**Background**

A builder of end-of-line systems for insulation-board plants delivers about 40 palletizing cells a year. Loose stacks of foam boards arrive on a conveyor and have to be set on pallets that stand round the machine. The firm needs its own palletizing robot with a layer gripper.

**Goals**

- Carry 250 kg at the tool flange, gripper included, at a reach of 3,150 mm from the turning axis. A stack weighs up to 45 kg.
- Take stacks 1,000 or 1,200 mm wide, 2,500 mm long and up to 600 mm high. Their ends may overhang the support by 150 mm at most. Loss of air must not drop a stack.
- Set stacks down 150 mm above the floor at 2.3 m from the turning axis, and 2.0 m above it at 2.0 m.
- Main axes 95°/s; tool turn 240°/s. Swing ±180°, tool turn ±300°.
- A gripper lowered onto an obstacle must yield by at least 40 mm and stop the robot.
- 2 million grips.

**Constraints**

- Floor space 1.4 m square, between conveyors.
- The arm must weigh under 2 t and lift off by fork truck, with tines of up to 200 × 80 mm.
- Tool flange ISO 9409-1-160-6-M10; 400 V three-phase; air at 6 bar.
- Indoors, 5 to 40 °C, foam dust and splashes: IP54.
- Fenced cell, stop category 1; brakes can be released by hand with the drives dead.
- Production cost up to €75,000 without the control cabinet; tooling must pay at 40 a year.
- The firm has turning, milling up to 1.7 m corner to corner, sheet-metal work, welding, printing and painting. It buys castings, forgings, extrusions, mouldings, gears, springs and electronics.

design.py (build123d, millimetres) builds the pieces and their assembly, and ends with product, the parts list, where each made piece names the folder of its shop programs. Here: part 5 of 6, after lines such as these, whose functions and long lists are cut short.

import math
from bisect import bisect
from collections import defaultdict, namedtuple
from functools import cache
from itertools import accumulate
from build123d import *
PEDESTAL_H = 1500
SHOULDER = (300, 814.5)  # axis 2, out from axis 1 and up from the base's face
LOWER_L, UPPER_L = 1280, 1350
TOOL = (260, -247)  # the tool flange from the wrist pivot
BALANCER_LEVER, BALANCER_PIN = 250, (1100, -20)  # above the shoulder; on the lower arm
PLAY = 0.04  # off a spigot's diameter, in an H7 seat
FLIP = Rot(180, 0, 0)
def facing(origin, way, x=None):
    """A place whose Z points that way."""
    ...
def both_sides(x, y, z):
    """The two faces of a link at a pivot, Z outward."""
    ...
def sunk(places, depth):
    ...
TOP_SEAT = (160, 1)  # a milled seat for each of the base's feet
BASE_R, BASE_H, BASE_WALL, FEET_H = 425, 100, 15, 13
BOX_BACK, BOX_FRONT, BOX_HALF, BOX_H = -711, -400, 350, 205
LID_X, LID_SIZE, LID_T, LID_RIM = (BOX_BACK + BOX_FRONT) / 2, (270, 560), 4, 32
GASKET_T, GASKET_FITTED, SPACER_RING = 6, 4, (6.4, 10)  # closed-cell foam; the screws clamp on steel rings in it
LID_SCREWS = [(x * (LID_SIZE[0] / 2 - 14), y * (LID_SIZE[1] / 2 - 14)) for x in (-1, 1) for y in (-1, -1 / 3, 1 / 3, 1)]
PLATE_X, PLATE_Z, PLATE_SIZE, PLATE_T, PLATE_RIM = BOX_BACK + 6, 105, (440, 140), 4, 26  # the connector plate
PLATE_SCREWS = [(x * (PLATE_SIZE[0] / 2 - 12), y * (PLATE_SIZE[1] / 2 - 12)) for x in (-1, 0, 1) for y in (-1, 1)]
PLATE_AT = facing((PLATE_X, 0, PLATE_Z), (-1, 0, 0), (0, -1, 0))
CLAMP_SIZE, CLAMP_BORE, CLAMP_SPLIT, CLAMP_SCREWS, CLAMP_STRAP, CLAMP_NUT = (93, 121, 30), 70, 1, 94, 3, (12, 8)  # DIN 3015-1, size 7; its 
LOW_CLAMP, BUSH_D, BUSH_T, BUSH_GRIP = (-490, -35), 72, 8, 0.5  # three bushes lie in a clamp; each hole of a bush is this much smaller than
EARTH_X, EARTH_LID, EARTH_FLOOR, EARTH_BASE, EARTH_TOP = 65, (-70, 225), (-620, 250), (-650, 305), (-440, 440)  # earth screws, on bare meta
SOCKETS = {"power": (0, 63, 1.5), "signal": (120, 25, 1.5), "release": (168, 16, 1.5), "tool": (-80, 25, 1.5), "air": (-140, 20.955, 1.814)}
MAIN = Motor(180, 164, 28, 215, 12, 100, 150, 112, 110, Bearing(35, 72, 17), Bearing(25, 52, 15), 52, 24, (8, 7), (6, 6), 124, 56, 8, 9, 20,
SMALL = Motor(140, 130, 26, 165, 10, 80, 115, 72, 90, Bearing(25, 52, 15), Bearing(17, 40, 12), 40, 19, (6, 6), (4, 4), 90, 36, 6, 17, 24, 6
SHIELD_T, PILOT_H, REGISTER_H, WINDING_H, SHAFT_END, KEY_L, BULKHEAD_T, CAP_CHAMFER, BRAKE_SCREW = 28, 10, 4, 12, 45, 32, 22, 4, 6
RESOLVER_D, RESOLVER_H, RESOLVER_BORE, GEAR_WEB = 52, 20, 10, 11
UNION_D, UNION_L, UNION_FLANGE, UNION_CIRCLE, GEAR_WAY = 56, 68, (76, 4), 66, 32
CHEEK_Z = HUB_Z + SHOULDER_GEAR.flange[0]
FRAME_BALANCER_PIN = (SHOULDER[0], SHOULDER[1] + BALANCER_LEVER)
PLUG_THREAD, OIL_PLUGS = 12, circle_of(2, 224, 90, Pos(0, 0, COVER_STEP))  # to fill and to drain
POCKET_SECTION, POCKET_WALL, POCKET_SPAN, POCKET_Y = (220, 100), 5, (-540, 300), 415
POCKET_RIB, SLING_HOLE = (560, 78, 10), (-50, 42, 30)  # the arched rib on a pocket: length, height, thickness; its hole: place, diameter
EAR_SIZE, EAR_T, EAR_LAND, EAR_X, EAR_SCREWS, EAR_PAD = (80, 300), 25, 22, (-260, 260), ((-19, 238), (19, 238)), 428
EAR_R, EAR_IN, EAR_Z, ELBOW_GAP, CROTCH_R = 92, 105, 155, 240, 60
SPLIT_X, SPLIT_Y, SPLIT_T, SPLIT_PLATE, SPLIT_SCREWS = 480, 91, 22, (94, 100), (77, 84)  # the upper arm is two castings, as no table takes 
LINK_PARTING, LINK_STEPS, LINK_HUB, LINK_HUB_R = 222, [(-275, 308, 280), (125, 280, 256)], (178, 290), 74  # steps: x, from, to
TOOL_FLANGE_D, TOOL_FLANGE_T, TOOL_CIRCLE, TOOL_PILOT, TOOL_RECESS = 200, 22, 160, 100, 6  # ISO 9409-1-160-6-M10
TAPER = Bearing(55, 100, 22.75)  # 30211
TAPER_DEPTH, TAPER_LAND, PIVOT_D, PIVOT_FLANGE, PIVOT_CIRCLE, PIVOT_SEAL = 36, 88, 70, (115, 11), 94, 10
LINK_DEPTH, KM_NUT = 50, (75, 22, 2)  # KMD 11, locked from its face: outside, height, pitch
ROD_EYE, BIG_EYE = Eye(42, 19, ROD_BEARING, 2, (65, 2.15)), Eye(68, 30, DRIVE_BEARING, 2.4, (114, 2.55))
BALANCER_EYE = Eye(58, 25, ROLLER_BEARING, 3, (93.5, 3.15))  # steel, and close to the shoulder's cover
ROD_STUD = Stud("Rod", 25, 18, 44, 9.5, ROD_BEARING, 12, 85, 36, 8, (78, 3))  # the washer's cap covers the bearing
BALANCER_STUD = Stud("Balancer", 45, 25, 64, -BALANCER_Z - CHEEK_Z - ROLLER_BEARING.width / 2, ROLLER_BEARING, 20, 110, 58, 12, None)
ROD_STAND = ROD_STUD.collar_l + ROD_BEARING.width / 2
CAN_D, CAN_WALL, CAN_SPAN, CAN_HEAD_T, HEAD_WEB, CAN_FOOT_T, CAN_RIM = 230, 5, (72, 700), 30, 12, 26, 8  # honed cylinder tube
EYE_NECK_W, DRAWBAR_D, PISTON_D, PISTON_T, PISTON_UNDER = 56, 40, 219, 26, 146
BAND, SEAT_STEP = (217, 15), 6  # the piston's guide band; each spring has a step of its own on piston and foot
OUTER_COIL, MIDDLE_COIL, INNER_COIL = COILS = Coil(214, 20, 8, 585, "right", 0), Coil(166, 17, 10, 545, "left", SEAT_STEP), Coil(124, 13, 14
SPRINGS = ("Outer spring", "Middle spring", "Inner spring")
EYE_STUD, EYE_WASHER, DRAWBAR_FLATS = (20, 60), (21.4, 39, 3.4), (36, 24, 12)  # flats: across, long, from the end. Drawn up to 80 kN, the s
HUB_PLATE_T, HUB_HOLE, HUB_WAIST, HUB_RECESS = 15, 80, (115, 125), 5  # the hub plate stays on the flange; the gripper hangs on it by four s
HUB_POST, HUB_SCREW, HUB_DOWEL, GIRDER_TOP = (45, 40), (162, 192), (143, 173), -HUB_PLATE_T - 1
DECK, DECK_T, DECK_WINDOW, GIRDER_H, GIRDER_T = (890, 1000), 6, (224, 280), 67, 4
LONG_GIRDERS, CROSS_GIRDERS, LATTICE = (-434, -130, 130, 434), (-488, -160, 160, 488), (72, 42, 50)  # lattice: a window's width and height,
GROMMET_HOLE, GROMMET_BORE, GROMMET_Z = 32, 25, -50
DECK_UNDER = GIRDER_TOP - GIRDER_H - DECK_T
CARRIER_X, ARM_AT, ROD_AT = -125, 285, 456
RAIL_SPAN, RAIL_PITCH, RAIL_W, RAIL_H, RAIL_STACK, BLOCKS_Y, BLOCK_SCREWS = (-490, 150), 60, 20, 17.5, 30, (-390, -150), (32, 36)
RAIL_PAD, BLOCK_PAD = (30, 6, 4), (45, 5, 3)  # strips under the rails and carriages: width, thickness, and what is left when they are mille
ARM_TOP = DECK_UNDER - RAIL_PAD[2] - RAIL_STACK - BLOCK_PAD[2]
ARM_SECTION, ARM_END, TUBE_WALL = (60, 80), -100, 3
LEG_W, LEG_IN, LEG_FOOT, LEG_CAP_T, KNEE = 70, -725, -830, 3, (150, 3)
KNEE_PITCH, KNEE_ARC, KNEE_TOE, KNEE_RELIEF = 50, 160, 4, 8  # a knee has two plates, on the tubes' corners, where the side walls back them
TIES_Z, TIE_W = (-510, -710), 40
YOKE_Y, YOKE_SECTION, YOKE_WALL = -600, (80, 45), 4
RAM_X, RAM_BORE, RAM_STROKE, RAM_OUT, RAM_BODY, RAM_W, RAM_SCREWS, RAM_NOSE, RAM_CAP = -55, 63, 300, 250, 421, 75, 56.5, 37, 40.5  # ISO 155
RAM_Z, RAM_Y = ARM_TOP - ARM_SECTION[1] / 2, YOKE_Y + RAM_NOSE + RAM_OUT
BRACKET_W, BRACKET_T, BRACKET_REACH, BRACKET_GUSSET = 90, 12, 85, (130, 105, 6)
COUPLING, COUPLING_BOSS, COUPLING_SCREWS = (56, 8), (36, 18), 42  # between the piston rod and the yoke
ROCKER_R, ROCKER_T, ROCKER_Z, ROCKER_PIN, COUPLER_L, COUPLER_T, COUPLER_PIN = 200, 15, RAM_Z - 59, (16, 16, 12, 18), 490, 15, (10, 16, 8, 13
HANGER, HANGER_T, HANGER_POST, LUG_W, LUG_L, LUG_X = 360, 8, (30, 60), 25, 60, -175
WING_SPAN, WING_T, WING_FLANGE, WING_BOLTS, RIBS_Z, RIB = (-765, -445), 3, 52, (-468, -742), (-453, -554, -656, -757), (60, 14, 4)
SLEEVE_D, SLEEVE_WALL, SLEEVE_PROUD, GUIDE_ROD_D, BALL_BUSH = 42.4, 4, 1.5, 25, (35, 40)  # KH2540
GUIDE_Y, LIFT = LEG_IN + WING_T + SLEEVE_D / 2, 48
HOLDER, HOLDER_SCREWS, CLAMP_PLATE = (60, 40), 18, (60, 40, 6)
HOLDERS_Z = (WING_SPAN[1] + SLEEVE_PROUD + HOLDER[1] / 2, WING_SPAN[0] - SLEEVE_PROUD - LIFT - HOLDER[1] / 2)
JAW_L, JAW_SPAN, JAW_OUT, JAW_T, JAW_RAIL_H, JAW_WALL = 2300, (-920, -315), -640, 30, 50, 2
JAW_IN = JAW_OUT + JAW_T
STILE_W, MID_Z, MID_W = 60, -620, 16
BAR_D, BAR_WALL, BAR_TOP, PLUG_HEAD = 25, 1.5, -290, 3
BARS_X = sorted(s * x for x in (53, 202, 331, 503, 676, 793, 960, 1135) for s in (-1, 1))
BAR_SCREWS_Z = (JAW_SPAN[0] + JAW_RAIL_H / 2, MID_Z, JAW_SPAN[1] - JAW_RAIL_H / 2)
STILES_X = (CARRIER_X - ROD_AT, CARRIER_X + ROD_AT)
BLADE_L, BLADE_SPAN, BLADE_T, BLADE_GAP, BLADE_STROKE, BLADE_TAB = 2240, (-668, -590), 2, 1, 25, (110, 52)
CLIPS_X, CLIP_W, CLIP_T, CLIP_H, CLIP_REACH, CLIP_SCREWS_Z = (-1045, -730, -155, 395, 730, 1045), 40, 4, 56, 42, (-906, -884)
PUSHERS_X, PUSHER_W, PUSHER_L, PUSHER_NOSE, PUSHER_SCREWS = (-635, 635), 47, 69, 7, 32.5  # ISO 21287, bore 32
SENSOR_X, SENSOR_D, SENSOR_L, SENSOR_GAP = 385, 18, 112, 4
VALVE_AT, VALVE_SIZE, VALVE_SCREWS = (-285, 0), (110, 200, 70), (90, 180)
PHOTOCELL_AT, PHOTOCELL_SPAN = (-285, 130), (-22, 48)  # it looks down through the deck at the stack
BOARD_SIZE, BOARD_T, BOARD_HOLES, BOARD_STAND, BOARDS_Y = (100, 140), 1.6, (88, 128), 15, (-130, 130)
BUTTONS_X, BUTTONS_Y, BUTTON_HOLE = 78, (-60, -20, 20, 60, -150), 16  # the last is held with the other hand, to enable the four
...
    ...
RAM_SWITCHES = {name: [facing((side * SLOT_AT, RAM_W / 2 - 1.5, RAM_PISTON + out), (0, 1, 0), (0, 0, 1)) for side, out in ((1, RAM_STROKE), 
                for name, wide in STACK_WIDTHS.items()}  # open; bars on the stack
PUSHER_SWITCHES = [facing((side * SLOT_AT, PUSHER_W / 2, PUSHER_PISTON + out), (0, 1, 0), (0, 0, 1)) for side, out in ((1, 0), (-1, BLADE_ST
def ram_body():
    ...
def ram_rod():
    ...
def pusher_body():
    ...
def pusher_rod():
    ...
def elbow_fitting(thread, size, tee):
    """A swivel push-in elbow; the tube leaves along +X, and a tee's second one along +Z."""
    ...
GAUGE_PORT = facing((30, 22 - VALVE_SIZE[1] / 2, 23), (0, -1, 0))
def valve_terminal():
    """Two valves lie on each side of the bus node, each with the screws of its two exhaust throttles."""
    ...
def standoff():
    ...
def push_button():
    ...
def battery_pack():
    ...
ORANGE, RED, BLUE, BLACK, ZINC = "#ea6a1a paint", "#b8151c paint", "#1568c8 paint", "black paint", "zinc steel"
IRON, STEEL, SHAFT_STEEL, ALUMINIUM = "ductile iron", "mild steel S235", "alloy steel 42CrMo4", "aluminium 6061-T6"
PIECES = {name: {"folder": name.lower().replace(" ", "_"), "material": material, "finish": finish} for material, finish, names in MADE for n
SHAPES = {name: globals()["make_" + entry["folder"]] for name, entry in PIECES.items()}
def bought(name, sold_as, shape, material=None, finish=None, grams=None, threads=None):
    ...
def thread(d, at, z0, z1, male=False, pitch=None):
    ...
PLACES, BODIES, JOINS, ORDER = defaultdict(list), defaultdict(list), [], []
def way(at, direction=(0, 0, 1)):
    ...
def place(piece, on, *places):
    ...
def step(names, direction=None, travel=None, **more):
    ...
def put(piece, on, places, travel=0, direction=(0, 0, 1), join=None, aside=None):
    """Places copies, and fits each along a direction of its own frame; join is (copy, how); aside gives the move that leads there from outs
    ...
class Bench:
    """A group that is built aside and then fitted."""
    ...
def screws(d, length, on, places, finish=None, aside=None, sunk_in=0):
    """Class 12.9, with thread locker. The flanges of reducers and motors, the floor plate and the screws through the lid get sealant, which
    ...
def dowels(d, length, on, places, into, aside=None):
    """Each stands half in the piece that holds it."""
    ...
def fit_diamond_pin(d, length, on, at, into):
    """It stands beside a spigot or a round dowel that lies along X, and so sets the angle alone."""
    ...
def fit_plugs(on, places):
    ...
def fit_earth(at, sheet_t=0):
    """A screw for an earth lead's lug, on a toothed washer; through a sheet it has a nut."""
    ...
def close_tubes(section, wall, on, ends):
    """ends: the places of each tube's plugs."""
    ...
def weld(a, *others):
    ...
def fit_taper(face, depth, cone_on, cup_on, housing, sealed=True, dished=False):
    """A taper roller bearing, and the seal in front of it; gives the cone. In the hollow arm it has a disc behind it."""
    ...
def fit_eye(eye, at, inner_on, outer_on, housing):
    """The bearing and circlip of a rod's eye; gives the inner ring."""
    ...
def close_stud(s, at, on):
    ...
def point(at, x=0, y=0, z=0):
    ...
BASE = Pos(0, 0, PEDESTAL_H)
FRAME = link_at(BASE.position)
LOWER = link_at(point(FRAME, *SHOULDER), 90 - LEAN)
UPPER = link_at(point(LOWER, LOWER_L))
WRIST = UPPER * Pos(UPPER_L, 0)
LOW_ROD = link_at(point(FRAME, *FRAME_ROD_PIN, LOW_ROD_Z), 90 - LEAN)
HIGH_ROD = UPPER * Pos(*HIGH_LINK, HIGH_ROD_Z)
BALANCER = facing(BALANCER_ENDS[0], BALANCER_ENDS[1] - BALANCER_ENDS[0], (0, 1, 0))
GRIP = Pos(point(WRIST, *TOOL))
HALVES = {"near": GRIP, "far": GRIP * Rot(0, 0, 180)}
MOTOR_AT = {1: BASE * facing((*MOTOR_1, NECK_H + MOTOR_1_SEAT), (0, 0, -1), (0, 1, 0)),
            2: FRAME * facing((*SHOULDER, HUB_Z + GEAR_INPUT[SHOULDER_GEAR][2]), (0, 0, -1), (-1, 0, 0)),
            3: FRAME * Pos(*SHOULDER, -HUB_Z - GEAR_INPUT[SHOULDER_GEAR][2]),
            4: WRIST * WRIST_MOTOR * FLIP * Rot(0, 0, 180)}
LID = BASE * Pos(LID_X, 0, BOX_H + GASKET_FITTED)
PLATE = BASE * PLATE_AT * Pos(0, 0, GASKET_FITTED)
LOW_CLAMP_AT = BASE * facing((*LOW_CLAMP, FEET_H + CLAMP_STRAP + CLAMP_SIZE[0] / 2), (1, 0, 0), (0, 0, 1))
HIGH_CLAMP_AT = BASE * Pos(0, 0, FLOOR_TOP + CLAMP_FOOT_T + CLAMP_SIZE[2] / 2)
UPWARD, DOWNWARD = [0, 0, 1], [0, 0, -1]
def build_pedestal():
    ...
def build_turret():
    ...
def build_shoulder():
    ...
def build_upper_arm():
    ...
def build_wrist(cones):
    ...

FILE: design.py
def build_linkage(link_pin):
    horn, front = HIGH_ROD * Pos(UPPER_L, 0, -ROD_STAND), HIGH_ROD * Pos(0, 0, ROD_STAND) * FLIP
    put("Rod pin", "wrist", horn, 30)
    with Bench("upper rod", [0, -1, 0], 60):
        part = put("Upper rod", "upper rod", HIGH_ROD)
        for x, on in ((0, "link"), (UPPER_L, "wrist")):
            fit_eye(ROD_EYE, HIGH_ROD * Pos(x, 0), on, "upper rod", part)
        put("Rod pin", "link", front, 40, (0, 0, -1))
    close_stud(ROD_STUD, horn, "wrist")
    with Bench("link", [0, -1, 0], 130):
        link = put("Link", "link", UPPER)
        cones = [fit_taper(UPPER * Pos(0, 0, LINK_HUB[0]) * FLIP, TAPER_DEPTH, "lower arm", "link", link), fit_taper(UPPER * Pos(0, 0, LINK_HUB[1]), LINK_DEPTH, "lower arm", "link", link, False)]
    JOINS.extend([cone, link_pin, "press"] for cone in cones)
    nut = bought("Lock nut KMD 11", "precision lock nut KMD 11, M55 x 2, with axial locking screws", km_nut, "steel", "blackened steel", 320, [thread(TAPER.bore, Location(), 0, KM_NUT[1], False, KM_NUT[2])])
    put(nut, "lower arm", UPPER * Pos(0, 0, EAR_Z + LINK_NUT), 40)
    cap = bought("End cap seal", "end cap seal VK 100 x 10, nbr", lambda: turned([(0, 0), (50.3, 0), (50.3, -10), (47, -10), (47, -3), (0, -3)]), "rubber NBR", ORANGE, 75)
    put(cap, "link", UPPER * Pos(0, 0, LINK_HUB[1]), 20, join=(link, "press"))
    close_stud(ROD_STUD, front, "link")
    ends = ((LOW_ROD, "frame"), (LOW_ROD * Pos(LOWER_L, 0), "link"))
    for at, on in ends:
        put("Rod pin", on, at * Pos(0, 0, -ROD_STAND), 30)
    with Bench("lower rod", [0, -1, 0], 60):
        part = put("Lower rod", "lower rod", LOW_ROD)
        for at, on in ends:
            fit_eye(ROD_EYE, at, on, "lower rod", part)
    for at, on in ends:
        close_stud(ROD_STUD, at * Pos(0, 0, -ROD_STAND), on)

def build_balancer():
    studs = ((LOWER * Pos(*BALANCER_PIN, -CHEEK_Z) * FLIP, "lower arm"), (FRAME * Pos(*FRAME_BALANCER_PIN, -CHEEK_Z) * FLIP, "frame"))
    eyes = [BALANCER * facing((0, 0, z), (1, 0, 0), (0, 0, heading)) for z, heading in ((0, 1), (BALANCER_L, -1))]
    for at, on in studs:
        put("Balancer pin", on, at, 40)
    upward = way(BALANCER, (0, 0, -1))
    with Bench("balancer", [0, 1, 0], 60):
        foot = put("Can foot", "balancer", BALANCER)
        can = put("Balancer can", "balancer", BALANCER, 40, (0, 0, -1), (foot, "weld"))
        bush = bought("Drawbar bush", "flanged composite bush 40 x 44 x 26, flange 53", lambda: flanged_bush(DRAWBAR_D, DRAWBAR_D + 4, 26, 53, 2), "steel with PTFE lining", "tin-plated steel", 60)
        put(bush, "balancer", BALANCER * Pos(0, 0, CAN_SPAN[1]), 30, join=(foot, "press"))
        for piece, c in zip(SPRINGS, COILS):
            put(piece, "drawbar", BALANCER * Pos(0, 0, PISTON_UNDER + c.seat), 620, (0, 0, -1))
        with Bench("drawbar and piston", upward, 740):
            put("Drawbar", "drawbar", BALANCER)
            put("Balancer piston", "drawbar", BALANCER, 30, (0, 0, -1))
            band = bought("Guide band", "piston guide strip 15 x 1.5, PTFE with bronze, cut for a 220 bore", lambda: ring(BAND[0], CAN_BORE - 0.1, BAND_SPAN[0] + 0.1, BAND_SPAN[1] - 0.1), "PTFE", "brown plastic", 47)
            PIECES[band]["flexible"] = True
            step(place(band, "drawbar", BALANCER), in_place="wound")
            screws(16, 40, "drawbar", [BALANCER * Pos(0, 0, PISTON_UNDER - PISTON_T + 17) * FLIP])
        with Bench("balancer head", upward, 40):  # a press holds it against the springs while it is welded, and the drawbar is pulled out to keep the band from the heat
            put("Can head", "balancer", BALANCER, join=(can, "weld"))
            upper = put("Balancer eye", "balancer", eyes[0], 20, (-1, 0, 0))
            screws(EYE_STUD[0], 35, "balancer", [BALANCER * Pos(0, 0, CAN_SPAN[0] + HEAD_WEB)])
        fit_plugs("balancer", [BALANCER * p for p in JACK_HOLES[0].at])
        vent = bought("Breather", "sintered bronze breather plug M12 x 1.5", breather, "bronze", "brass", 18, [thread(PLUG_THREAD, Location(), 0, -10, True, 1.5)])
        put(vent, "balancer", BALANCER * BREATHER, 16)
        d, long = EYE_STUD
        stud = bought(f"Stud M{d}x{long}", f"stud DIN 976 M{d} x {long}, class 10.9, with thread locker", lambda: turned([*shank(d, long), (0, 0)]), SHAFT_STEEL, "blackened steel", 125, [thread(d, Location(), 0, -long, True)])
        put(stud, "drawbar", BALANCER * Pos(0, 0, DRAWBAR_SPAN[1] + 26), 40)
        locker = bought("Wedge-lock washer", f"wedge-lock washer pair DIN 25201 for M{d}, 21.4 x 39 x 3.4", lambda: ring(*EYE_WASHER[:2], 0, EYE_WASHER[2]), "steel", ZINC, 21)
        put(locker, "drawbar", BALANCER * Pos(0, 0, DRAWBAR_SPAN[1]), 30)
        lower = put("Balancer eye", "drawbar", eyes[1], 30, (-1, 0, 0))
        for at, (_, pin_on), on, eye in zip(eyes, studs, ("balancer", "drawbar"), (upper, lower)):
            fit_eye(BALANCER_EYE, at, pin_on, on, eye)
    for at, on in studs:
        close_stud(BALANCER_STUD, at, on)


def lock_nut(d, pitch, flats, high):
    size = "G1/2" if d == SOCKETS["air"][1] else f"M{d}x{pitch}"
    return bought(f"Lock nut {size}", f"hex lock nut {size}, {flats} across flats, {high} high", lambda: hexagon(flats, 0, high, d), "brass", "nickel", None, [thread(d, Location(), 0, high, False, pitch)])


SOCKET_NAMES = {"power": "keyed panel socket M63 for motor power, earth, brakes and winding sensors, 13 pins of 630 V 60 A and 20 of 10 A",
                "release": "keyed panel socket M16 for an outside 24 V 4 A that releases the brakes, with cap", "signal": "keyed panel socket M25 for the serial measurement link, 12 pins",
                "tool": "keyed panel socket M25 for the gripper's 24 V and field bus, 12 pins", "air": "bulkhead coupling G1/2, 10 bar"}


def build_covers():
    plate = PLATE
    limiter = bought("Spacer ring", "steel spacer ring 6.4 x 10 x 4", lambda: ring(*SPACER_RING, 0, GASKET_FITTED), "steel", ZINC, 1.5)
    put("Plate gasket", "ground", BASE * PLATE_AT, 20)
    put(limiter, "ground", [BASE * PLATE_AT * Pos(x, y) for x, y in PLATE_SCREWS], 10)
    with Bench("connector plate", [-1, 0, 0], 60):
        put("Connector plate", "ground", plate)
        fit_earth(plate * Pos(EARTH_X, 0) * FLIP, PLATE_T)
        for name, (x, d, pitch) in SOCKETS.items():
            socket = bought(f"{name.title()} socket", SOCKET_NAMES[name], lambda d=d: panel_socket(d, 22, round(d) + 10, 30), "brass", "nickel", round(5 * d), [thread(d, Location(), 0, -22, True, pitch)])
            put(socket, "ground", plate * Pos(x, 0, PLATE_T), 30)
            put(lock_nut(d, pitch, round(d) + 6, 5), "ground", plate * Pos(x, 0) * FLIP, 25)
    screws(6, 20, "ground", [plate * Pos(x, y, PLATE_T) for x, y in PLATE_SCREWS])
    put("Lid gasket", "ground", BASE * Pos(LID_X, 0, BOX_H), 20)
    put(limiter, "ground", [BASE * Pos(LID_X + x, y, BOX_H) for x, y in LID_SCREWS], 10)
    with Bench("box lid", UPWARD, 70):
        put("Box lid", "ground", LID)
        fit_earth(LID * Pos(*EARTH_LID, LID_T), LID_T)
        put("Button guard", "ground", LID * Pos(BUTTONS_X, 0, LID_T), 10)
        screws(5, 12, "ground", [LID * Pos(BUTTONS_X, y) * FLIP for y in GUARD_SCREWS])
        spacer = bought("Standoff M3x15", "hexagon standoff M3 x 15, tapped through", standoff, "brass", "nickel", 2, [thread(3, Location(), 0, BOARD_STAND)])
        for piece, y in zip(("Measurement board", "Brake board"), BOARDS_Y):
            studs = [LID * Pos(a, y + b) for a, b in BOARD_STUDS]
            put(spacer, "ground", [p * FLIP for p in studs], 10)
            screws(3, 10, "ground", sunk(studs, -LID_T))
            put(piece, "ground", LID * Pos(0, y, -BOARD_STAND) * FLIP, 20)
            screws(3, 10, "ground", [p * FLIP for p in sunk(studs, BOARD_STAND + BOARD_T)])
        buttons = [LID * Pos(BUTTONS_X, y) for y in BUTTONS_Y]
        button = bought("Brake button", "sealed panel push button 16 mm, 24 V 5 A", push_button, "stainless steel", "stainless steel", 14, [thread(BUTTON_HOLE, Location(), 0, -12, True, 1)])
        put(button, "ground", sunk(buttons, -LID_T), 45)
        put(lock_nut(BUTTON_HOLE, 1, 19, 2.5), "ground", [p * FLIP for p in buttons], 35)
        put(bought("Backup battery", "lithium battery pack 7.2 V 2.6 Ah, with fuse, lead and plug", battery_pack, "plastic", "blue plastic", 60), "ground", LID * Pos(BATTERY_X, 0) * FLIP, 20)
        screws(3, 10, "ground", [LID * Pos(BATTERY_X, y, LID_T) for y in BATTERY_SCREWS])
        put(bought("Nut M3", "ISO4032 M3", lambda: hexagon(5.5, 0, 2.4, 3)), "ground", [LID * Pos(BATTERY_X, y, -2) * FLIP for y in BATTERY_SCREWS], 10)
    screws(6, 20, "ground", [LID * Pos(x, y, LID_T) for x, y in LID_SCREWS], ORANGE)
    for turn in (Rot(0, 0, 0), Rot(0, 0, 180)):
        side = BASE * turn
        ears = [side * Pos(x, 0, EAR_PAD - EAR_T) for x in EAR_X]
        with Bench(f"fork pocket {len(PLACES['Fork pocket']) + 1}", way(side, (0, 1, 0)), 120):
            middle = Pos(0, point(side, 0, POCKET_Y).Y, PEDESTAL_H + EAR_PAD + POCKET_SECTION[1] / 2)
            pocket = put("Fork pocket", "frame", middle * Pos(sum(POCKET_SPAN) / 2, 0))
            put("Pocket rib", "frame", middle * Pos(0, POCKET_RIB[2] / 2, POCKET_SECTION[1] / 2) * Rot(90, 0, 0), 20, (0, 1, 0), (pocket, "weld"))
            put("Pocket ear", "frame", ears, 20, (0, 0, -1), (pocket, "weld"))
        screws(16, 45, "frame", [ear * Pos(x, y) * FLIP for ear in ears for x, y in EAR_SCREWS])


def build_deck():
    deck = put("Deck plate", "gripper", GRIP * Pos(0, 0, DECK_UNDER))
    middle = GIRDER_TOP - GIRDER_H / 2
    long = [GRIP * facing((x - GIRDER_T / 2, 0, middle), (1, 0, 0), (0, 1, 0)) for x in LONG_GIRDERS]
    inner = put("Inner girder", "gripper", long[1:-1], 40, (0, 1, 0), (deck, "weld"))
    outer = put("Long girder", "gripper", [long[0], long[-1]], 40, (0, 1, 0), (deck, "weld"))
    cross = put("Cross girder", "gripper", [GRIP * facing((0, y + GIRDER_T / 2, middle), (0, -1, 0), (1, 0, 0)) for y in CROSS_GIRDERS], 80, (0, 1, 0), (deck, "weld"))
    for girder in cross:
        weld(girder, *inner, *outer)  # the welds close the half-lap slots
    for k, (x, y) in enumerate(HUB_CORNERS):
        post = put("Hub post", "gripper", GRIP * Pos(x * HUB_POST_AT[0], y * HUB_POST_AT[1], -HUB_PLATE_T) * Rot(0, 0, 90 * k), 50)
        weld(post, inner[x > 0], cross[1 + (y > 0)])
        at = GRIP * Pos(x * HUB_DOWEL[0], y * HUB_DOWEL[1], -HUB_PLATE_T)
        if x == y == 1:
            dowels(8, 20, "gripper", [at], post)
        elif x == y:
            fit_diamond_pin(8, 20, "gripper", at * Rot(0, 0, math.degrees(math.atan2(*HUB_DOWEL[::-1]))), post)
    for half in HALVES.values():
        bracket = put("Ram bracket", "gripper", half * facing((RAM_X, RAM_Y, RAM_Z), (0, -1, 0), (1, 0, 0)), 20, (0, -1, 0), (deck, "weld"))
        weld(put("Ram gusset", "gripper", half * facing((LONG_GIRDERS[1] + BRACKET_GUSSET[2] / 2, RAM_Y, DECK_UNDER), (-1, 0, 0), (0, 1, 0)), 20, (0, 1, 0)), bracket, deck)
        put("Rail pad", "gripper", [half * facing((x, RAIL_MIDDLE, DECK_UNDER), (0, 0, -1), (0, 1, 0)) for x in RAILS_X], 20, join=(deck, "weld"))
    hanger = put("Rocker hanger", "gripper", GRIP * facing((-HANGER_T / 2, 0, DECK_UNDER), (1, 0, 0), (0, 1, 0)), 20, (0, -1, 0), (deck, "weld"))
    put("Rocker post", "gripper", GRIP * Pos(0, 0, DECK_UNDER - HANGER_DROP), 70, (0, 0, -1), (hanger, "weld"))
    lining = bought("Grommet", "rubber grommet for a 32 mm hole, 32 x 25, 4 mm panel", grommet, "rubber NBR", "black rubber", 6)
    PIECES[lining]["flexible"] = True
    put(lining, "gripper", GRIP * facing((LONG_GIRDERS[1], 0, GROMMET_Z), (-1, 0, 0)), 20, join=(inner[0], "snap"))
    sold_as = f"profile rail 20, {RAIL_L} long, with two standard carriages, 17.8 kN each"
    rail = bought("Profile rail", sold_as, profile_rail, "bearing steel", "ground steel", 1410)
    block = bought("Rail carriage", sold_as, rail_block, "bearing steel", "ground steel", 300, [thread(5, p, 0, -6) for p in BLOCK_HOLES])
    for name, half in HALVES.items():
        for x in RAILS_X:
            at = half * facing((x, RAIL_MIDDLE, DECK_UNDER - RAIL_PAD[2]), (0, 0, -1), (0, 1, 0))
            put(rail, "gripper", at, 20)
            screws(5, 20, "gripper", [at * Pos(y, 0, RAIL_H - 8.5) for y in RAIL_HOLES])
            for y in BLOCKS_Y[::-1]:
                put(block, f"{name} carrier", at * Pos(y - RAIL_MIDDLE, 0), y - RAIL_SPAN[0] + 50, (-1, 0, 0))
    sold_as = "pneumatic valve terminal: regulator, four 5/2 valves with exhaust throttles and load-holding check valves, 24 V field bus node with 24 inputs"
    valves = GRIP * Pos(*VALVE_AT, DECK_UNDER + DECK_T)
    with Bench("valves", UPWARD, 90):
        put(bought("Valve terminal", sold_as, valve_terminal, "aluminium", "dark grey plastic", 1700, [thread(G1_8[0], GAUGE_PORT, 0, -8, False, G1_8[1])]), "gripper", valves)
        switch = bought("Pressure switch", "pressure switch G1/8, 1 to 10 bar, 24 V, M8 plug", pressure_switch, "brass", "nickel", 60, [thread(G1_8[0], Location(), 0, -6, True, G1_8[1])])
        put(switch, "gripper", valves * GAUGE_PORT, 12)
    screws(5, 16, "gripper", [GRIP * Pos(x, y, DECK_UNDER + DECK_T + 10) for x, y in VALVE_HOLES])
    under = GRIP * Pos(*PHOTOCELL_AT, DECK_UNDER)
    sold_as = "diffuse photoelectric sensor M18, range 1 m with background suppression, 24 V, M12 plug"
    put(bought("Stack sensor", sold_as, lambda: ring(0, SENSOR_D, *PHOTOCELL_SPAN), "brass", "nickel", 60, [thread(SENSOR_D, Location(), *PHOTOCELL_SPAN, True, 1)]), "gripper", under, 40)
    put(lock_nut(SENSOR_D, 1, 24, 4), "gripper", under * FLIP, 30)
    put(lock_nut(SENSOR_D, 1, 24, 4), "gripper", under * Pos(0, 0, DECK_T), 50)


def fit_switches(on, places, cylinder):
    name = bought("Cylinder switch", "magnetic cylinder switch, drop-in clip for a 5 mm slot with clamp screw, 24 V, with lead", cylinder_switch, "PA6", "black plastic", 3)
    put(name, on, places, 10, join=(cylinder, "clamp"))


def fit_elbows(size, port, on, places, kind="elbow"):
    name = bought(f"{kind.title()} {size}", f"swivel push-in {kind} {size}", lambda: elbow_fitting(port[0], port[0] + 4, kind == "tee"), "brass", "nickel", round(2 * port[0]),
                  [thread(port[0], Location(), 0, -0.35 * (port[0] + 4), True, port[1])])
    put(name, on, places, 12)


RAM_AT = facing((RAM_X, RAM_Y, RAM_Z), (0, -1, 0), (0, 0, 1))
RAMS, PUSHERS, LIFT_STOPS = {}, {}, {}


def build_ram(name, half):
    on, ram = f"{name} carrier", half * RAM_AT
    sold_as = "ISO air cylinder 63 x 300, magnetic piston, 1870 N at 6 bar"
    threads = [thread(8, Pos(x, y), 0, -16) for x, y in RAM_HOLES] + [thread(G3_8[0], p, 0, -10, False, G3_8[1]) for p in RAM_PORTS]
    RAMS[name] = (place(bought("Clamp cylinder body", sold_as, ram_body, "aluminium", "anodised aluminium", 2330, threads), "gripper", ram)
                  + place(bought("Clamp cylinder rod", sold_as, ram_rod, "steel C45", "chrome", 1170, [thread(16, Location(), RAM_NOSE, RAM_NOSE + 32, True, 1.5)]), on, ram * Pos(0, 0, RAM_OUT)))
    with Bench(f"{name} cylinder", way(half, (0, 1, 0)), 340):
        step(RAMS[name])
        fit_switches("gripper", [ram * p for p in RAM_SWITCHES[name]], RAMS[name][0])
        fit_elbows("G3/8", G3_8, "gripper", [ram * p for p in RAM_PORTS])
    screws(8, 25, "gripper", [ram * Pos(x, y, BRACKET_T) for x, y in RAM_HOLES])


def build_carrier(name, half):
    on, ram = f"{name} carrier", half * RAM_AT
    with Bench(on, way(half, (0, -1, 0)), 420):
        yoke = put("Carrier yoke", on, half * facing((CARRIER_X, YOKE_Y, RAM_Z), (0, -1, 0), (1, 0, 0)))
        put("Coupler lug", on, half * Pos(LUG_AT.X, LUG_AT.Y, ROCKER_Z), 30, (0, 1, 0), (yoke, "weld"))
        legs, open_ends = [], {}
        for x, side in zip(RAILS_X, (-1, 1)):
            arm = put("Carrier arm", on, half * facing((x, ARM_MIDDLE, RAM_Z), (0, 0, 1), (0, 1, 0)), 30, join=(yoke, "weld"))
            put("Carriage pad", on, half * facing((x, BLOCK_PAD_Y, ARM_TOP), (0, 0, 1), (0, 1, 0)), 20, join=(arm, "weld"))
            leg = put("Carrier leg", on, half * facing((x, LEG_Y, LEG_MIDDLE), (0, -1, 0), (0, 0, 1)), 30, join=(arm, "weld"))
            for out in (-1, 1):
                knee = half * facing((x + out * KNEE_PITCH / 2 + KNEE[1] / 2, LEG_IN, ARM_TOP - ARM_SECTION[1]), (-1, 0, 0), (0, 1, 0))
                weld(put("Knee plate", on, knee, 50, (0, 0, -out)), arm, leg)
            put("Leg cap", on, [half * Pos(x, LEG_Y, ARM_TOP), half * Pos(x, LEG_Y, LEG_FOOT) * FLIP], 20, join=(leg, "weld"))
            put("Leg spacer", on, [half * facing((x, LEG_IN - LEG_W, z), (0, -1, 0)) for z in WING_BOLTS], 80, join=(leg, "weld"))  # ground flush
            open_ends[arm] = [half * facing((x, ARM_END, RAM_Z), (0, 1, 0), (1, 0, 0))]
            legs.append(leg)
        for z in TIES_Z:
            weld(put("Carrier tie", on, half * Pos(CARRIER_X, LEG_Y, z), 80, (0, -1, 0)), *legs)
        close_tubes(ARM_SECTION, TUBE_WALL, on, open_ends)
    web = ram * Pos(0, 0, RAM_OUT + RAM_NOSE + YOKE_WALL)
    put(bought("Rod coupling", "floating flange coupling for a piston rod M16 x 1.5", rod_coupling, "steel", ZINC, 240, [thread(16, Location(), 0, COUPLING_BOSS[1], False, 1.5)]), on, web, 35)
    screws(5, 12, on, [web * p for p in sunk(COUPLING_HOLES, -COUPLING[1])])
    put(bought("Rod nut", "ISO4035 M16x1.5", lambda: hexagon(24, 0, 8, 16)), on, web * Pos(0, 0, COUPLING_BOSS[1]), 35)
    screws(5, 10, on, [half * Pos(x + b, ARM_MIDDLE + a, ARM_TOP - TUBE_WALL) * FLIP for x in RAILS_X for a, b in ARM_SCREWS])
    bush = bought("Guide bush", "sealed linear ball bush KH2540, 25 x 35 x 40, 1.7 kN static", lambda: ring(GUIDE_ROD_D + PLAY, BALL_BUSH[0], -BALL_BUSH[1], 0), "bearing steel", "bright steel", 66)
    for x, side in zip(RAILS_X, (-1, 1)):
        wing, sleeve_at = half * facing((x, LEG_IN, WING_MIDDLE), (0, 1, 0), (side, 0, 0)), half * Pos(CARRIER_X + side * ROD_AT, GUIDE_Y, WING_MIDDLE)
        with Bench(f"{name} wing {'left' if side < 0 else 'right'}", way(half, (side, 0, 0)), 90):
            plate = put("Wing plate", on, wing)
            sleeve = put("Guide sleeve", on, sleeve_at, 60, (0, 1, 0), (plate, "weld"))
            put("Wing rib", on, [half * facing((x + side * LEG_W / 2, LEG_IN, z + side * RIB[2] / 2), (0, 0, -side), (side, 0, 0)) for z in RIBS_Z], 20, (0, 1, 0), (plate, "weld"))
            put(bush, on, [sleeve_at * p for p in SLEEVE_SEATS.at], 45, join=(sleeve, "press"))
        outside = [half * facing((x, LEG_IN - LEG_W, z), (0, -1, 0), (1, 0, 0)) for z in WING_BOLTS]
        put("Clamp plate", on, outside, 15)
        screws(12, 95, on, sunk(outside, -CLAMP_PLATE[2]), ZINC)
        put(bought("Nut M12", "ISO7040 M12", prevailing_nut), on, [p * FLIP for p in sunk(outside, LEG_W + WING_T)], 25)
    LIFT_STOPS[name] = sleeve
    webs = [half * facing((CARRIER_X + side * SENSOR_X, LEG_IN, MID_Z), (0, 1, 0)) for side in (-1, 1)]
    nose = JAW_IN - MID_W - SENSOR_GAP - LEG_IN
    sensor = bought("Crash switch", "inductive proximity switch M18, long barrel, 24 V, M12 plug", lambda: ring(0, SENSOR_D, -SENSOR_L, 0), "brass", "nickel", 90, [thread(SENSOR_D, Location(), 0, -SENSOR_L, True, 1)])
    put(sensor, on, sunk(webs, -nose), 30)
    put(lock_nut(SENSOR_D, 1, 24, 4), on, [web * FLIP for web in webs], 25)
    put(lock_nut(SENSOR_D, 1, 24, 4), on, sunk(webs, -WING_T), 100)


LUG_AT = Vector(LUG_X, YOKE_Y + LUG_W / 2)
ROCKER_TIP = (LUG_AT.normalized() * ROCKER_R).rotate(Axis.Z, -math.degrees(math.acos((ROCKER_R ** 2 + LUG_AT.length ** 2 - COUPLER_L ** 2) / (2 * ROCKER_R * LUG_AT.length))))
COUPLER_Z = ROCKER_Z - COUPLER_PIN[1]


def fit_bush(sizes, thick, on, places, into):
    d = sizes[0]
    name = bought(f"Plain bush {d}", f"wrapped composite bush {d} x {d + 2} x {thick}", lambda: ring(d + 0.06, d + 2, 0, thick), "steel with PTFE lining", "tin-plated steel", round(d * thick / 40))
    put(name, on, places, thick + 5, join=(into, "press"))


def fit_shoulder_screw(sizes, on, at):
    d, long, size, thread_l = sizes
    name = bought(f"Shoulder screw {d}", f"shoulder screw {d} x {long}, M{size}, ISO 7379, 12.9", lambda: shoulder_screw(*sizes), "steel", "blackened steel", None, [thread(size, Location(), 0, -thread_l, True)])
    put(name, on, at * FLIP, long + thread_l + 5)


def build_rocker():
    at = GRIP * facing((0, 0, ROCKER_Z), UPWARD, ROCKER_TIP)
    with Bench("rocker", DOWNWARD, 30):
        fit_bush(ROCKER_PIN, ROCKER_T, "rocker", at, put("Rocker", "rocker", at))
    fit_shoulder_screw(ROCKER_PIN, "gripper", GRIP * Pos(0, 0, ROCKER_Z + ROCKER_PIN[1]))
    for name, half in HALVES.items():
        on, at = f"{name} coupler", half * facing((ROCKER_TIP + LUG_AT) / 2 + Vector(0, 0, COUPLER_Z), UPWARD, LUG_AT - ROCKER_TIP)
        with Bench(on, DOWNWARD, 30):
            fit_bush(COUPLER_PIN, COUPLER_T, on, [at * Pos(x * COUPLER_L / 2, 0) for x in (-1, 1)], put("Coupler", on, at))
        for end, holder in ((ROCKER_TIP, "rocker"), (LUG_AT, f"{name} carrier")):
            fit_shoulder_screw(COUPLER_PIN, holder, half * Pos(end.X, end.Y, ROCKER_Z))


def pusher_at(x):
    return facing((x, JAW_OUT, BAR_SCREWS_Z[0]), (0, -1, 0), (1, 0, 0))


def blade_port(x, port):
    return pusher_at(x) * port * Rot(0, 0, 180 if x > 0 else -65)


def build_jaw(name, half):
    on, middle = f"{name} jaw", JAW_OUT + JAW_T / 2
    lying = lambda x, y, z: half * facing((x, y, z), (0, 1, 0), (1, 0, 0))
    standing = lambda x, y, z: half * facing((x, y, z), (0, 1, 0), (0, 0, 1))
    tapping = bought("Tapping screw", "TAPPING 4.8x13", tapping_screw, finish="blackened steel")
    with Bench(on, path=[way(half, (0, 160, 0)), [0, 0, -700]]):
        bottom = put("Bottom rail", on, lying(0, middle, BAR_SCREWS_Z[0]))
        ends = put("End stile", on, [standing(s * (JAW_L - JAW_T) / 2, middle, JAW_MIDDLE) for s in (-1, 1)], 40, join=(bottom, "weld"))
        stiles = put("Guide stile", on, [standing(x, middle, JAW_MIDDLE) for x in STILES_X], 40, join=(bottom, "weld"))
        top = put("Top rail", on, lying(0, middle, BAR_SCREWS_Z[2]), 40)
        weld(top, *ends, *stiles)
        uprights = [ends[0], *stiles, ends[1]]
        for k, piece in enumerate(("Short middle rail", "Centre middle rail", "Long middle rail")):
            weld(put(piece, on, lying(sum(MID_ENDS[k]) / 2, JAW_IN - MID_W / 2, MID_Z), 30), *uprights[k:k + 2])
        close_tubes((JAW_RAIL_H, JAW_T), JAW_WALL, on, {rail: [half * facing((s * JAW_L / 2, middle, z), (s, 0, 0), (0, 0, 1)) for s in (-1, 1)] for rail, z in zip((bottom, top), BAR_SCREWS_Z[::2])})
        holders = put("Rod holder", on, [half * Pos(x, GUIDE_Y, z) for x in STILES_X for z in HOLDERS_Z], 20, (0, -1, 0))
        screws(8, 16, on, [lying(x + s * HOLDER_SCREWS, JAW_OUT + JAW_WALL, z) for x in STILES_X for z in HOLDERS_Z for s in (-1, 1)], sunk_in=JAW_T)
        sold_as, end = "compact air cylinder 32 x 25, magnetic piston, inside thread M8, 415 N at 6 bar", PUSHER_L + PUSHER_NOSE
        threads = [thread(6, Pos(a, b), 0, 12) for a, b in PUSHER_BOLTS] + [thread(G1_8[0], p, 0, -6, False, G1_8[1]) for p in PUSHER_PORTS]
        for x in PUSHERS_X:
            at = half * pusher_at(x)
            PUSHERS[name] = (place(bought("Blade cylinder body", sold_as, pusher_body, "aluminium", "anodised aluminium", 294, threads), on, at)
                             + place(bought("Blade cylinder rod", sold_as, pusher_rod, "stainless steel", "stainless steel", 52, [thread(8, Location(), end, end - 14)]), f"{name} blade", at * Pos(0, 0, BLADE_STROKE)))
            step(PUSHERS[name], way(at), 30)
            screws(6, 12, on, [at * Pos(a, b, -JAW_WALL) * FLIP for a, b in PUSHER_BOLTS], sunk_in=JAW_T)
            fit_switches(on, [at * p for p in PUSHER_SWITCHES], PUSHERS[name][0])
            fit_elbows("G1/8", G1_8, on, [half * blade_port(x, p) for p in PUSHER_PORTS], "tee" if x > 0 else "elbow")
        bars = put("Contact bar", on, [standing(x, JAW_IN + BAR_D / 2, BAR_MIDDLE) for x in BARS_X], 30)
        close_tubes((BAR_D, None), BAR_WALL, on, {bar: [half * Pos(x, JAW_IN + BAR_D / 2, BAR_MIDDLE) * end for end in both_sides(0, 0, BAR_L / 2)] for bar, x in zip(bars, BARS_X)})
        seat = BAR_D / 2 - math.sqrt((BAR_D / 2 - BAR_WALL) ** 2 - 4.55 ** 2)  # the head's rim meets the tube's bore
        put(tapping, on, [lying(x, JAW_IN + seat, z) for x in BARS_X for z in BAR_SCREWS_Z], 40)
        put("Support blade", f"{name} blade", half * Pos(0, 0, BLADE_UNDER), 70, (0, 0, -1))
        screws(8, 12, f"{name} blade", [half * pusher_at(x) * Pos(0, 0, end + BLADE_STROKE + BLADE_T) for x in PUSHERS_X])
        put("Blade clip", on, [half * Pos(x, JAW_OUT - CLIP_T, CLIP_UNDER) for x in CLIPS_X], 80, (0, -1, 0))
        put(tapping, on, [lying(x, JAW_OUT - CLIP_T, z) * FLIP for x in CLIPS_X for z in CLIP_SCREWS_Z], 20)
    put("Guide rod", on, [half * Pos(x, GUIDE_Y, sum(HOLDERS_Z) / 2) for x in STILES_X], 470)
    put(bought("Set screw M12x16", "ISO4026 M12x16", lambda: set_screw(12, 16), finish="blackened steel"), on, [lying(x, GUIDE_Y + HOLDER_FRONT, z) * FLIP for x in STILES_X for z in HOLDERS_Z], 20)
    LIFT_STOPS[name] = [(holder, LIFT_STOPS[name]) for holder in holders[2:]]

def build_gripper():
    with Bench("hub plate", DOWNWARD, 80):
        put("Hub plate", "gripper", GRIP * Pos(0, 0, -HUB_PLATE_T))
        put("Centring ring", "gripper", GRIP, 15)
    screws(10, 35, "gripper", [GRIP * Pos(0, 0, -HUB_PLATE_T) * p for p in TOOL_SCREWS])
    with Bench("gripper", DOWNWARD, 90):
        build_deck()
        for fit in (build_ram, build_carrier, build_jaw):
            for name, half in HALVES.items():
                fit(name, half)
        build_rocker()
    screws(12, 45, "gripper", [GRIP * p for p in HUB_SCREWS])


def build():
    build_pedestal()
    build_turret()
    build_shoulder()
    nose_cones, link_pin = build_upper_arm()
    build_wrist(nose_cones)
    build_linkage(link_pin)
    build_balancer()
    build_covers()
    build_gripper()


def copies(piece):
    shape = SHAPES[piece]()
    return [at * shape for at in PLACES[piece]]


def spot(on, at, x, y, z, heading):
    return [on, point(at, x, y, z), way(at, tuple(Vector(heading).normalized()))]


def cable(d, *spots, finish="black rubber"):
    return {"d": d, "finish": finish, "through": list(spots)}


def from_socket(name, a=0, b=0):
    return spot("ground", PLATE, SOCKETS[name][0] + a, b, PLATE_T - 22, (0, 0, -1))


def at_board(piece, plug, heading):
    return spot("ground", PLACES[piece][0], *BOARD_PLUGS[plug], BOARD_T + 7, (0, 0, heading))


def into_motor(axis, a):
    m, on = (SMALL, "wrist") if axis == 4 else (MAIN, "frame")
    return spot(on, MOTOR_AT[axis] * socket_place(m), 0, a, m.plug.long, (0, 0, -1))


def up_the_waist(lane):
    """Through the clamp on the floor plate, along the base, round a bend of 90 and up the liner of axis 1 to the clamp on the frame."""
    x, y, _ = LANES[lane]
    level, bend, half = LOW_CLAMP_AT.position.Z - PEDESTAL_H, 90, CLAMP_SIZE[2] / 2
    return [*(spot("ground", BASE, LOW_CLAMP[0] + along, LOW_CLAMP[1] + y, level - x, (1, 0, 0)) for along in (-half, half)),
            *(spot("ground", BASE, along, aside + y, level - 14 - x, (1, 0, 0)) for along, aside in ((BOX_FRONT - 20, LOW_CLAMP[1]), (-bend, 0))),
            spot("ground", BASE, x, y, level - 14 + bend, UPWARD), *(spot("frame", HIGH_CLAMP_AT, x, y, z, UPWARD) for z in (-half, half))]


def along_the_arm(a, b):
    """Through the shoulder's arch, both hollow arms and the nose, in the lane a, b."""
    return [spot("frame", FRAME, 70 - a, 600, 20 + b, (1, 3, 0)), spot("lower arm", LOWER, 90, a - 50, 25 + b, (1, 0, 0)), spot("lower arm", LOWER, 450, a - 85, b, (1, 0, 0)),
            spot("lower arm", LOWER, 1030, 0.65 * a - 42.5, b, (1, 0, 0)), spot("upper arm", UPPER, 40 - a, 45, b, (2, 3, 0)), spot("upper arm", UPPER, 250, 115 + a, b, (1, 0, 0)),
            spot("upper arm", UPPER, SPLIT_X, SPLIT_Y + a, b, (8, -1, 0)), spot("upper arm", UPPER, 1000, 26 + a, b, (9, -1, 0)), spot("upper arm", UPPER, UPPER_L - 60, 5 + a, b, (1, 0, 0))]


def over_the_pocket(side, k):
    """Round the rib of a fork pocket, and out to the plug under a shoulder motor."""
    return [spot("frame", BASE, 140, side * (376 - 14 * k), 556, (1, 0, 0)), spot("frame", BASE, SHOULDER[0] + 14 * k - 4, side * 480, 556, (0, side, 0))]


def motor_cables():
    for d, k, end in ((POWER_D, 0, 3.5), (RESOLVER_LEAD_D, 1, -6.5)):
        runs = {1: [spot("frame", BASE, -15, -75 - 14 * k, 660, (0, -1, 3)), spot("frame", BASE, -270, -140 - 14 * k, 775, (-1, 0, 0)), spot("frame", BASE, -375, -146 - 14 * k, 700, DOWNWARD)],
                2: [spot("frame", BASE, 20 + 14 * k, -60, 600, (0, -1, 3)), spot("frame", BASE, 14 * k - 26, -265, 690, (0, -1, 0)), *over_the_pocket(-1, k)],
                3: [spot("frame", BASE, 26 - 14 * k, 62, 526, (0, 1, 0)), spot("frame", BASE, 10 - 14 * k, 150, 510, (0, 1, 0)), spot("frame", BASE, -6 - 14 * k, 290, 546, (0, 1, 0)), *over_the_pocket(1, k)],
                4: [*along_the_arm(10 - 2 * k, 8 - 16 * k), spot("wrist", WRIST, 70, 40, 8 - 16 * k, (2, 1, 0)), spot("wrist", WRIST, 150, 85, 50 + 14 * k, (2, 1, 2)), spot("wrist", WRIST, 215, 115 + end, 88, (1, 0, 0))]}
        for axis in MOTOR_AT:
            start = ([at_board("Measurement board", f"resolver {axis}", 1), spot("ground", BASE, -600, 10 * axis - 125, 120, (0, 1, -2))] if k
                     else [from_socket("power", 13 * (axis % 2) - 6.5, 13 * (axis > 2) - 6.5)])
            yield cable(d, *start, *up_the_waist((axis, k)), *runs[axis], into_motor(axis, end), finish="black rubber" if axis == 4 else MOTOR_SHEATH)


def motor_leads():
    """From each motor's socket to its windings, the sensor in them, its brake and its resolver."""
    for axis, at in MOTOR_AT.items():
        m, on = (SMALL, "wrist") if axis == 4 else (MAIN, "frame")
        z, wall, lead = levels(m), 9 - m.body / 2, lead_place(m).position.Y
        for d, x in ((4.5, 1.1), (2, -2.3)):
            yield cable(d, spot(on, at, x, wall, z.socket + 4, (0, 1, 1)), *(spot(on, at, x, lead, level, UPWARD) for level in (z.socket + 22, z.joint + REGISTER_H, z.stack_rear - WINDING_H + 1)))
        yield cable(2.5, spot(on, at, 5, wall, z.socket, (0, 1, 0)), spot(on, at, 6, 1 - m.brake / 2, z.socket, (0, 1, 0)))
        yield cable(3, spot(on, at, -2, wall, z.socket - 7, (0, 1, -1)), spot(on, at, -1, 2 - m.brake / 2, z.brake - 7, (0, 2, -1)), spot(on, at, 0, -RESOLVER_D / 2, z.brake - RESOLVER_H / 2, (0, 1, 0)))


def box_leads():
    stud, head = spot("ground", PLATE, EARTH_X, 0, -8, (0, 0, 1)), spot("ground", BASE, *EARTH_BASE, BOX_H + 8, DOWNWARD)
    for run in ((from_socket("power", 22, 0), spot("ground", PLATE, 42, 0, -42, (1, 0, 0)), stud),
                (spot("ground", LID, *EARTH_LID, -12, DOWNWARD), *(spot("ground", BASE, -665, y, 165, (0, -1, 0)) for y in (150, -20)), stud),
                (spot("ground", BASE, *EARTH_FLOOR, FEET_H + 13, UPWARD), *(spot("ground", BASE, -665, y, 50, (0, -1, 0)) for y in (170, -20)), stud),
                (spot("ground", PLATE, EARTH_X, 0, 15, (0, 0, 1)), spot("ground", BASE, -740, 0, 200, (0, 3, 1)), spot("ground", BASE, -700, 280, 235, (1, 1, 0)), head),
                (spot("ground", BASE, *EARTH_TOP, TOP_SEAT[1] + 8, UPWARD), spot("ground", BASE, -520, 410, 170, (-1, -0.4, 1)), spot("ground", BASE, -620, 330, 245, (-1, -1, 0)), head)):
        yield cable(5, *run, finish="#9ab82a plastic")  # earth
    yield cable(8, from_socket("signal"), spot("ground", BASE, -640, -135, 125, (1, 0, 1)), at_board("Measurement board", "link", -1))
    yield cable(3, spot("ground", LID, BATTERY_X, -52, -14, (0, -1, 0)), spot("ground", LID, BATTERY_X + 15, -75, -42, (1, -1, 0)), at_board("Measurement board", "battery", -1))
    for k, plug in enumerate(("supply", "brakes")):
        yield cable(6, from_socket("power", -22, 7 * k), spot("ground", BASE, -630, 60 + 25 * k, 125, (2, 2, 1)), at_board("Brake board", plug, -1))
    yield cable(5, from_socket("release"), *(spot("ground", BASE, -630, y, 135, (0, 1, 0)) for y in (-110, 30)), at_board("Brake board", "release", -1))
    for k, y in enumerate(BUTTONS_Y):
        yield cable(3, spot("ground", LID, BUTTONS_X, y, LID_T - 30, DOWNWARD), spot("ground", LID, 58, y / 2 + 55 + 12 * (k % 4), -60 - 4 * k, (-1, 2, 0)), at_board("Brake board", f"button {k + 1}", -1))


def tool_services():
    """They end on either side of the rotary union, so axis 4 twists nothing."""
    face = VALVE_AT[0] + VALVE_SIZE[0] / 2 - 3
    for name, a, y, end in (("air", -6.5, -4.8, -10), ("tool", 7.5, 6.8, 30)):
        yield cable(LANES[name][2], from_socket(name), *up_the_waist(name), *along_the_arm(-10, -1.2 * a), spot("wrist", WRIST, 170, 30 + a, 0, (1, 0, 0)), spot("wrist", WRIST, TOOL[0] + a, -70, 0, (0, -1, 0)),
                    spot("wrist", GRIP, a, 0, TOOL_FLANGE_T, DOWNWARD))
        yield cable(LANES[name][2], spot("gripper", GRIP, -UNION_D / 2, y, GROMMET_Z, (-1, 0, 0)), *(spot("gripper", GRIP, LONG_GIRDERS[1] + x, y, GROMMET_Z, (-1, 0, 0)) for x in (20, -10)), spot("gripper", GRIP, face, end, -56, (-1, 0, 0)))


def into_fitting(on, at, port):
    size = port[0] + 4
    return spot(on, at, 1.4 * size, 0, size / 2 + 8, (-1, 0, 0))


def gripper_hoses(name, half):
    carrier, jaw, side = f"{name} carrier", f"{name} jaw", 1 if name == "near" else -1
    outlets = (spot("gripper", GRIP, VALVE_AT[0] + 40 - 16 * k, -side * (30 + 30 * (k % 2)), DECK_UNDER + DECK_T + VALVE_SIZE[2], UPWARD) for k in range(6))
    over = lambda x, y: [spot("gripper", GRIP, -120, -side * y, 35, (1, 0, 0))] * (side * x > -100)
    for port, (x, y) in zip(RAM_PORTS, ((-92, -205), (-92, 225))):
        yield cable(10, next(outlets), *([spot("gripper", GRIP, -130, side * y, 45, (2, side * y / 205, 0))] if side < 0 else []), spot("gripper", half, x, y, -40, DOWNWARD), spot("gripper", half, x - 4, y - 5, -100, (0, -1, -4)),
                    into_fitting("gripper", half * RAM_AT * port, G3_8))
    for k, port in enumerate(PUSHER_PORTS):
        x, y = RAILS_X[1] + 16 - 32 * k, JAW_OUT - port.position.Z
        tee, elbow = (half * blade_port(at, port) for at in PUSHERS_X[::-1])
        yield cable(8, next(outlets), *over(x, 260 + 12 * k), spot("gripper", half, x, -440, 5, (0, -1, 0)), spot(carrier, half, x, LEG_Y + 70, LOOP_TOP - 15 * k, (0, -1, 0)), spot(carrier, half, x, LEG_Y, ARM_TOP, DOWNWARD),
                    spot(carrier, half, x, LEG_Y, LEG_FOOT, DOWNWARD), spot(jaw, half, 330, y - 10, -880, (1, 0, 0)), into_fitting(jaw, tee, G1_8))
        yield cable(6, spot(jaw, tee, 0, 0, TEE_H, UPWARD), spot(jaw, half, 560, y - 6, -775, (-1, 0, 0)), spot(jaw, half, 400, y - 12, -863, (-1, 0, 0)), spot(jaw, half, 280, y - 12, -863, (-1, 0, 0)),
                    spot(jaw, half, CARRIER_X, y - 12, -835, (-1, 0, 0)), spot(jaw, half, -540, -745 - 12 * k, -868, (-1, 0, 0)), into_fitting(jaw, elbow, G1_8), finish="#2a62d8 plastic")
    for x, way_out in zip(RAILS_X, (-1, 1)):
        beside = x + way_out * (LEG_W / 2 + 4)
        yield cable(6, next(outlets), *over(x, 290), spot("gripper", half, x, -440, 15, (0, -1, 0)), spot(carrier, half, beside, LEG_Y + 90, LOOP_TOP + 15, (0, -1, 0)), spot(carrier, half, beside, LEG_Y - 32, ARM_TOP - 30, DOWNWARD),
                    spot(carrier, half, beside, LEG_Y - 32, MID_Z + 60, DOWNWARD), spot(carrier, half, CARRIER_X + way_out * SENSOR_X, JAW_IN - MID_W - SENSOR_GAP - SENSOR_L, MID_Z, (0, 1, 0)))


def at_input(x, y):
    return spot("gripper", GRIP, VALVE_AT[0] + x, y, DECK_UNDER + DECK_T + VALVE_SIZE[2], UPWARD)


def switch_leads(name, half):
    """From the bus node to the switches of a half's three cylinders; those of the blade hang slack enough for the crash lift."""
    carrier, jaw, side = f"{name} carrier", f"{name} jaw", 1 if name == "near" else -1
    inputs = (at_input(40 - 12 * k, -7 * side) for k in range(6))
    over = lambda x, y: [spot("gripper", GRIP, -120, -side * y, 35, (1, 0, 0))] * (side * x > -100)
    for k, switch in enumerate(RAM_SWITCHES[name]):
        y = -235 + 8 * k
        yield cable(3, next(inputs), *([spot("gripper", GRIP, -130, side * y, 50, (2, -side, 0))] if side < 0 else []), *(spot("gripper", half, -104, y, z, DOWNWARD) for z in (-40, -100)),
                    *(spot("gripper", half * RAM_AT * switch, -5, 0, z, DOWNWARD) for z in (8, 0)))
    for x, cylinder, way_out in zip(RAILS_X, PUSHERS_X, (-1, 1)):
        for k, switch in enumerate(PUSHER_SWITCHES):
            beside, end = x + way_out * (LEG_W / 2 + 9 + 4 * k), pusher_at(cylinder) * switch * Pos(-5, 0)
            yield cable(3, next(inputs), *over(x, 300 + 5 * k), spot("gripper", half, beside, -440, 15, (0, -1, 0)), spot(carrier, half, beside, LEG_Y + 90, LOOP_TOP + 15, (0, -1, 0)),
                        *(spot(carrier, half, beside, LEG_Y - 32, z, DOWNWARD) for z in (ARM_TOP - 30, LEG_FOOT + 30)), spot(jaw, half, x + way_out * 110, LEG_Y - 10, -885, (way_out, 0, 0)),
                        spot(jaw, half, cylinder - way_out * 15, LEG_Y + 5, -838, (way_out, 2, 1)), spot(jaw, half, end.position.X, end.position.Y - 14, -850, (0, 1, -1)), spot(jaw, half * end, 0, 0, 0, DOWNWARD))


def sensor_leads():
    yield cable(4, at_input(-36, -7), spot("gripper", GRIP, VALVE_AT[0], -150, -10, (0, -1, -1)), spot("gripper", GRIP * Pos(*VALVE_AT, DECK_UNDER + DECK_T) * GAUGE_PORT, 0, 0, 44, DOWNWARD))
    yield cable(4, at_input(-36, 7), spot("gripper", GRIP, VALVE_AT[0] - 15, 75, 25, (0, 1, 0)), spot("gripper", GRIP, *PHOTOCELL_AT, DECK_UNDER + PHOTOCELL_SPAN[1], DOWNWARD))


def harness():
    gripper = [line for name, half in HALVES.items() for lines in (gripper_hoses, switch_leads) for line in lines(name, half)]
    return [*motor_cables(), *motor_leads(), *box_leads(), *tool_services(), *gripper, *sensor_leads()]


if __name__ == "__main__":
    build()
    assembly = Compound(children=[
        *copies("Pedestal foot"),  # Pedestal foot
        *copies("Pedestal post"),  # Pedestal post
        *copies("Pedestal top"),  # Pedestal top
        *copies("Pedestal panel"),  # Pedestal panel
        *copies("Pedestal gusset"),  # Pedestal gusset
        *copies("Dowel 20x40"),  # Dowel 20x40
        *copies("Diamond pin 20x40"),  # Diamond pin 20x40
        *copies("Toothed washer"),  # Toothed washer
        *copies("Earth screw"),  # Earth screw
        *copies("Frame"),  # Frame
        *copies("Damper"),  # Damper
        *copies("Screw plug"),  # Screw plug
        *copies("Waist reducer case"),  # Waist reducer case
        *copies("Waist reducer output"),  # Waist reducer output
        *copies("Waist reducer input gear"),  # Waist reducer input gear
        *copies("Waist reducer seal"),  # Waist reducer seal
        *copies("Cable liner"),  # Cable liner
        *copies("Clamp foot"),  # Clamp foot
        *copies("Clamp weld plate"),  # Clamp weld plate
        *copies("Clamp half"),  # Clamp half
        *copies("Harness bush"),  # Harness bush
        *copies("Clamp cover plate"),  # Clamp cover plate
        *copies("Screw M6x95"),  # Screw M6x95
        *copies("Screw M8x20"),  # Screw M8x20
        *copies("Painted screw M12x70"),  # Painted screw M12x70
        *copies("Diamond pin 16x40"),  # Diamond pin 16x40
        *copies("Base"),  # Base
        *copies("Stop block"),  # Stop block
        *copies("Painted screw M16x120"),  # Painted screw M16x120
        *copies("Stop pin"),  # Stop pin
        *copies("Dowel 25x90"),  # Dowel 25x90
        *copies("Screw M16x65"),  # Screw M16x65
        *copies("Floor plate"),  # Floor plate
        *copies("Earth nut"),  # Earth nut
        *copies("Screw M6x12"),  # Screw M6x12
        *copies("Washer M24"),  # Washer M24
        *copies("Bolt M24x140"),  # Bolt M24x140
        *copies("Main shield"),  # Main shield
        *copies("Lip seal 35x52"),  # Lip seal 35x52
        *copies("O-ring 95"),  # O-ring 95
        *copies("Main shaft"),  # Main shaft
        *copies("Main rotor"),  # Main rotor
        *copies("Bearing 6207 inner ring"),  # Bearing 6207 inner ring
        *copies("Bearing 6207 outer ring"),  # Bearing 6207 outer ring
        *copies("Bearing 6205 inner ring"),  # Bearing 6205 inner ring
        *copies("Bearing 6205 outer ring"),  # Bearing 6205 outer ring
        *copies("Key 8x7x32"),  # Key 8x7x32
        *copies("Key 6x6x20"),  # Key 6x6x20
        *copies("Main housing"),  # Main housing
        *copies("Main stator"),  # Main stator
        *copies("Wave washer 52"),  # Wave washer 52
        *copies("Main brake housing"),  # Main brake housing
        *copies("Screw M8x180"),  # Screw M8x180
        *copies("Main brake body"),  # Main brake body
        *copies("Main brake disc"),  # Main brake disc
        *copies("Screw M6x65"),  # Screw M6x65
        *copies("Main resolver rotor"),  # Main resolver rotor
        *copies("Main resolver stator"),  # Main resolver stator
        *copies("Screw M3x25"),  # Screw M3x25
        *copies("Motor socket M40"),  # Motor socket M40
        *copies("Main cap"),  # Main cap
        *copies("Painted screw M5x30"),  # Painted screw M5x30
        *copies("Screw M8x25"),  # Screw M8x25
        *copies("Painted screw M12x45"),  # Painted screw M12x45
        *copies("Motor plug M40"),  # Motor plug M40
        *copies("Lower arm"),  # Lower arm
        *copies("Crank"),  # Crank
        *copies("Support bearing inner ring"),  # Support bearing inner ring
        *copies("Support bearing outer ring"),  # Support bearing outer ring
        *copies("Counterweight"),  # Counterweight
        *copies("Painted screw M16x80"),  # Painted screw M16x80
        *copies("Diamond pin 12x36"),  # Diamond pin 12x36
        *copies("Shoulder reducer case"),  # Shoulder reducer case
        *copies("Shoulder reducer output"),  # Shoulder reducer output
        *copies("Shoulder reducer input gear"),  # Shoulder reducer input gear
        *copies("Shoulder reducer seal"),  # Shoulder reducer seal
        *copies("Dowel 10x28"),  # Dowel 10x28
        *copies("Diamond pin 10x28"),  # Diamond pin 10x28
        *copies("Screw M16x150"),  # Screw M16x150
        *copies("Shoulder cover"),  # Shoulder cover
        *copies("Arm housing"),  # Arm housing
        *copies("Arm beam"),  # Arm beam
        *copies("Painted screw M16x45"),  # Painted screw M16x45
        *copies("Grease disc"),  # Grease disc
        *copies("Taper bearing cup"),  # Taper bearing cup
        *copies("Taper bearing cone"),  # Taper bearing cone
        *copies("Lip seal 70x100"),  # Lip seal 70x100
        *copies("Link pin"),  # Link pin
        *copies("Pivot shim"),  # Pivot shim
        *copies("Painted screw M10x30"),  # Painted screw M10x30
        *copies("Grease nipple"),  # Grease nipple
        *copies("Pivot pin"),  # Pivot pin
        *copies("Drive rod"),  # Drive rod
        *copies("Roller bearing inner ring"),  # Roller bearing inner ring
        *copies("Roller bearing outer ring"),  # Roller bearing outer ring
        *copies("Circlip 90"),  # Circlip 90
        *copies("Drive bearing inner ring"),  # Drive bearing inner ring
        *copies("Drive bearing outer ring"),  # Drive bearing outer ring
        *copies("Snap ring 110"),  # Snap ring 110
        *copies("Clevis pin"),  # Clevis pin
        *copies("Clevis sleeve"),  # Clevis sleeve
        *copies("Screw M16x50"),  # Screw M16x50
        *copies("Wrist"),  # Wrist
        *copies("Centre tube"),  # Centre tube
        *copies("Wrist reducer case"),  # Wrist reducer case
        *copies("Wrist reducer output"),  # Wrist reducer output
        *copies("Wrist reducer input gear"),  # Wrist reducer input gear
        *copies("Wrist reducer seal"),  # Wrist reducer seal
        *copies("Painted screw M8x45"),  # Painted screw M8x45
        *copies("Lip seal 35x47"),  # Lip seal 35x47
        *copies("Dowel 8x20"),  # Dowel 8x20
        *copies("Diamond pin 8x20"),  # Diamond pin 8x20
        *copies("Tool flange"),  # Tool flange
        *copies("Screw M10x30"),  # Screw M10x30
        *copies("Rotary union housing"),  # Rotary union housing
        *copies("Rotary union shaft"),  # Rotary union shaft
        *copies("Screw M4x10"),  # Screw M4x10
        *copies("Diamond pin 10x24"),  # Diamond pin 10x24
        *copies("Small shield"),  # Small shield
        *copies("Lip seal 25x40"),  # Lip seal 25x40
        *copies("O-ring 75"),  # O-ring 75
        *copies("Small shaft"),  # Small shaft
        *copies("Small rotor"),  # Small rotor
        *copies("Bearing 6203 inner ring"),  # Bearing 6203 inner ring
        *copies("Bearing 6203 outer ring"),  # Bearing 6203 outer ring
        *copies("Key 6x6x32"),  # Key 6x6x32
        *copies("Key 4x4x20"),  # Key 4x4x20
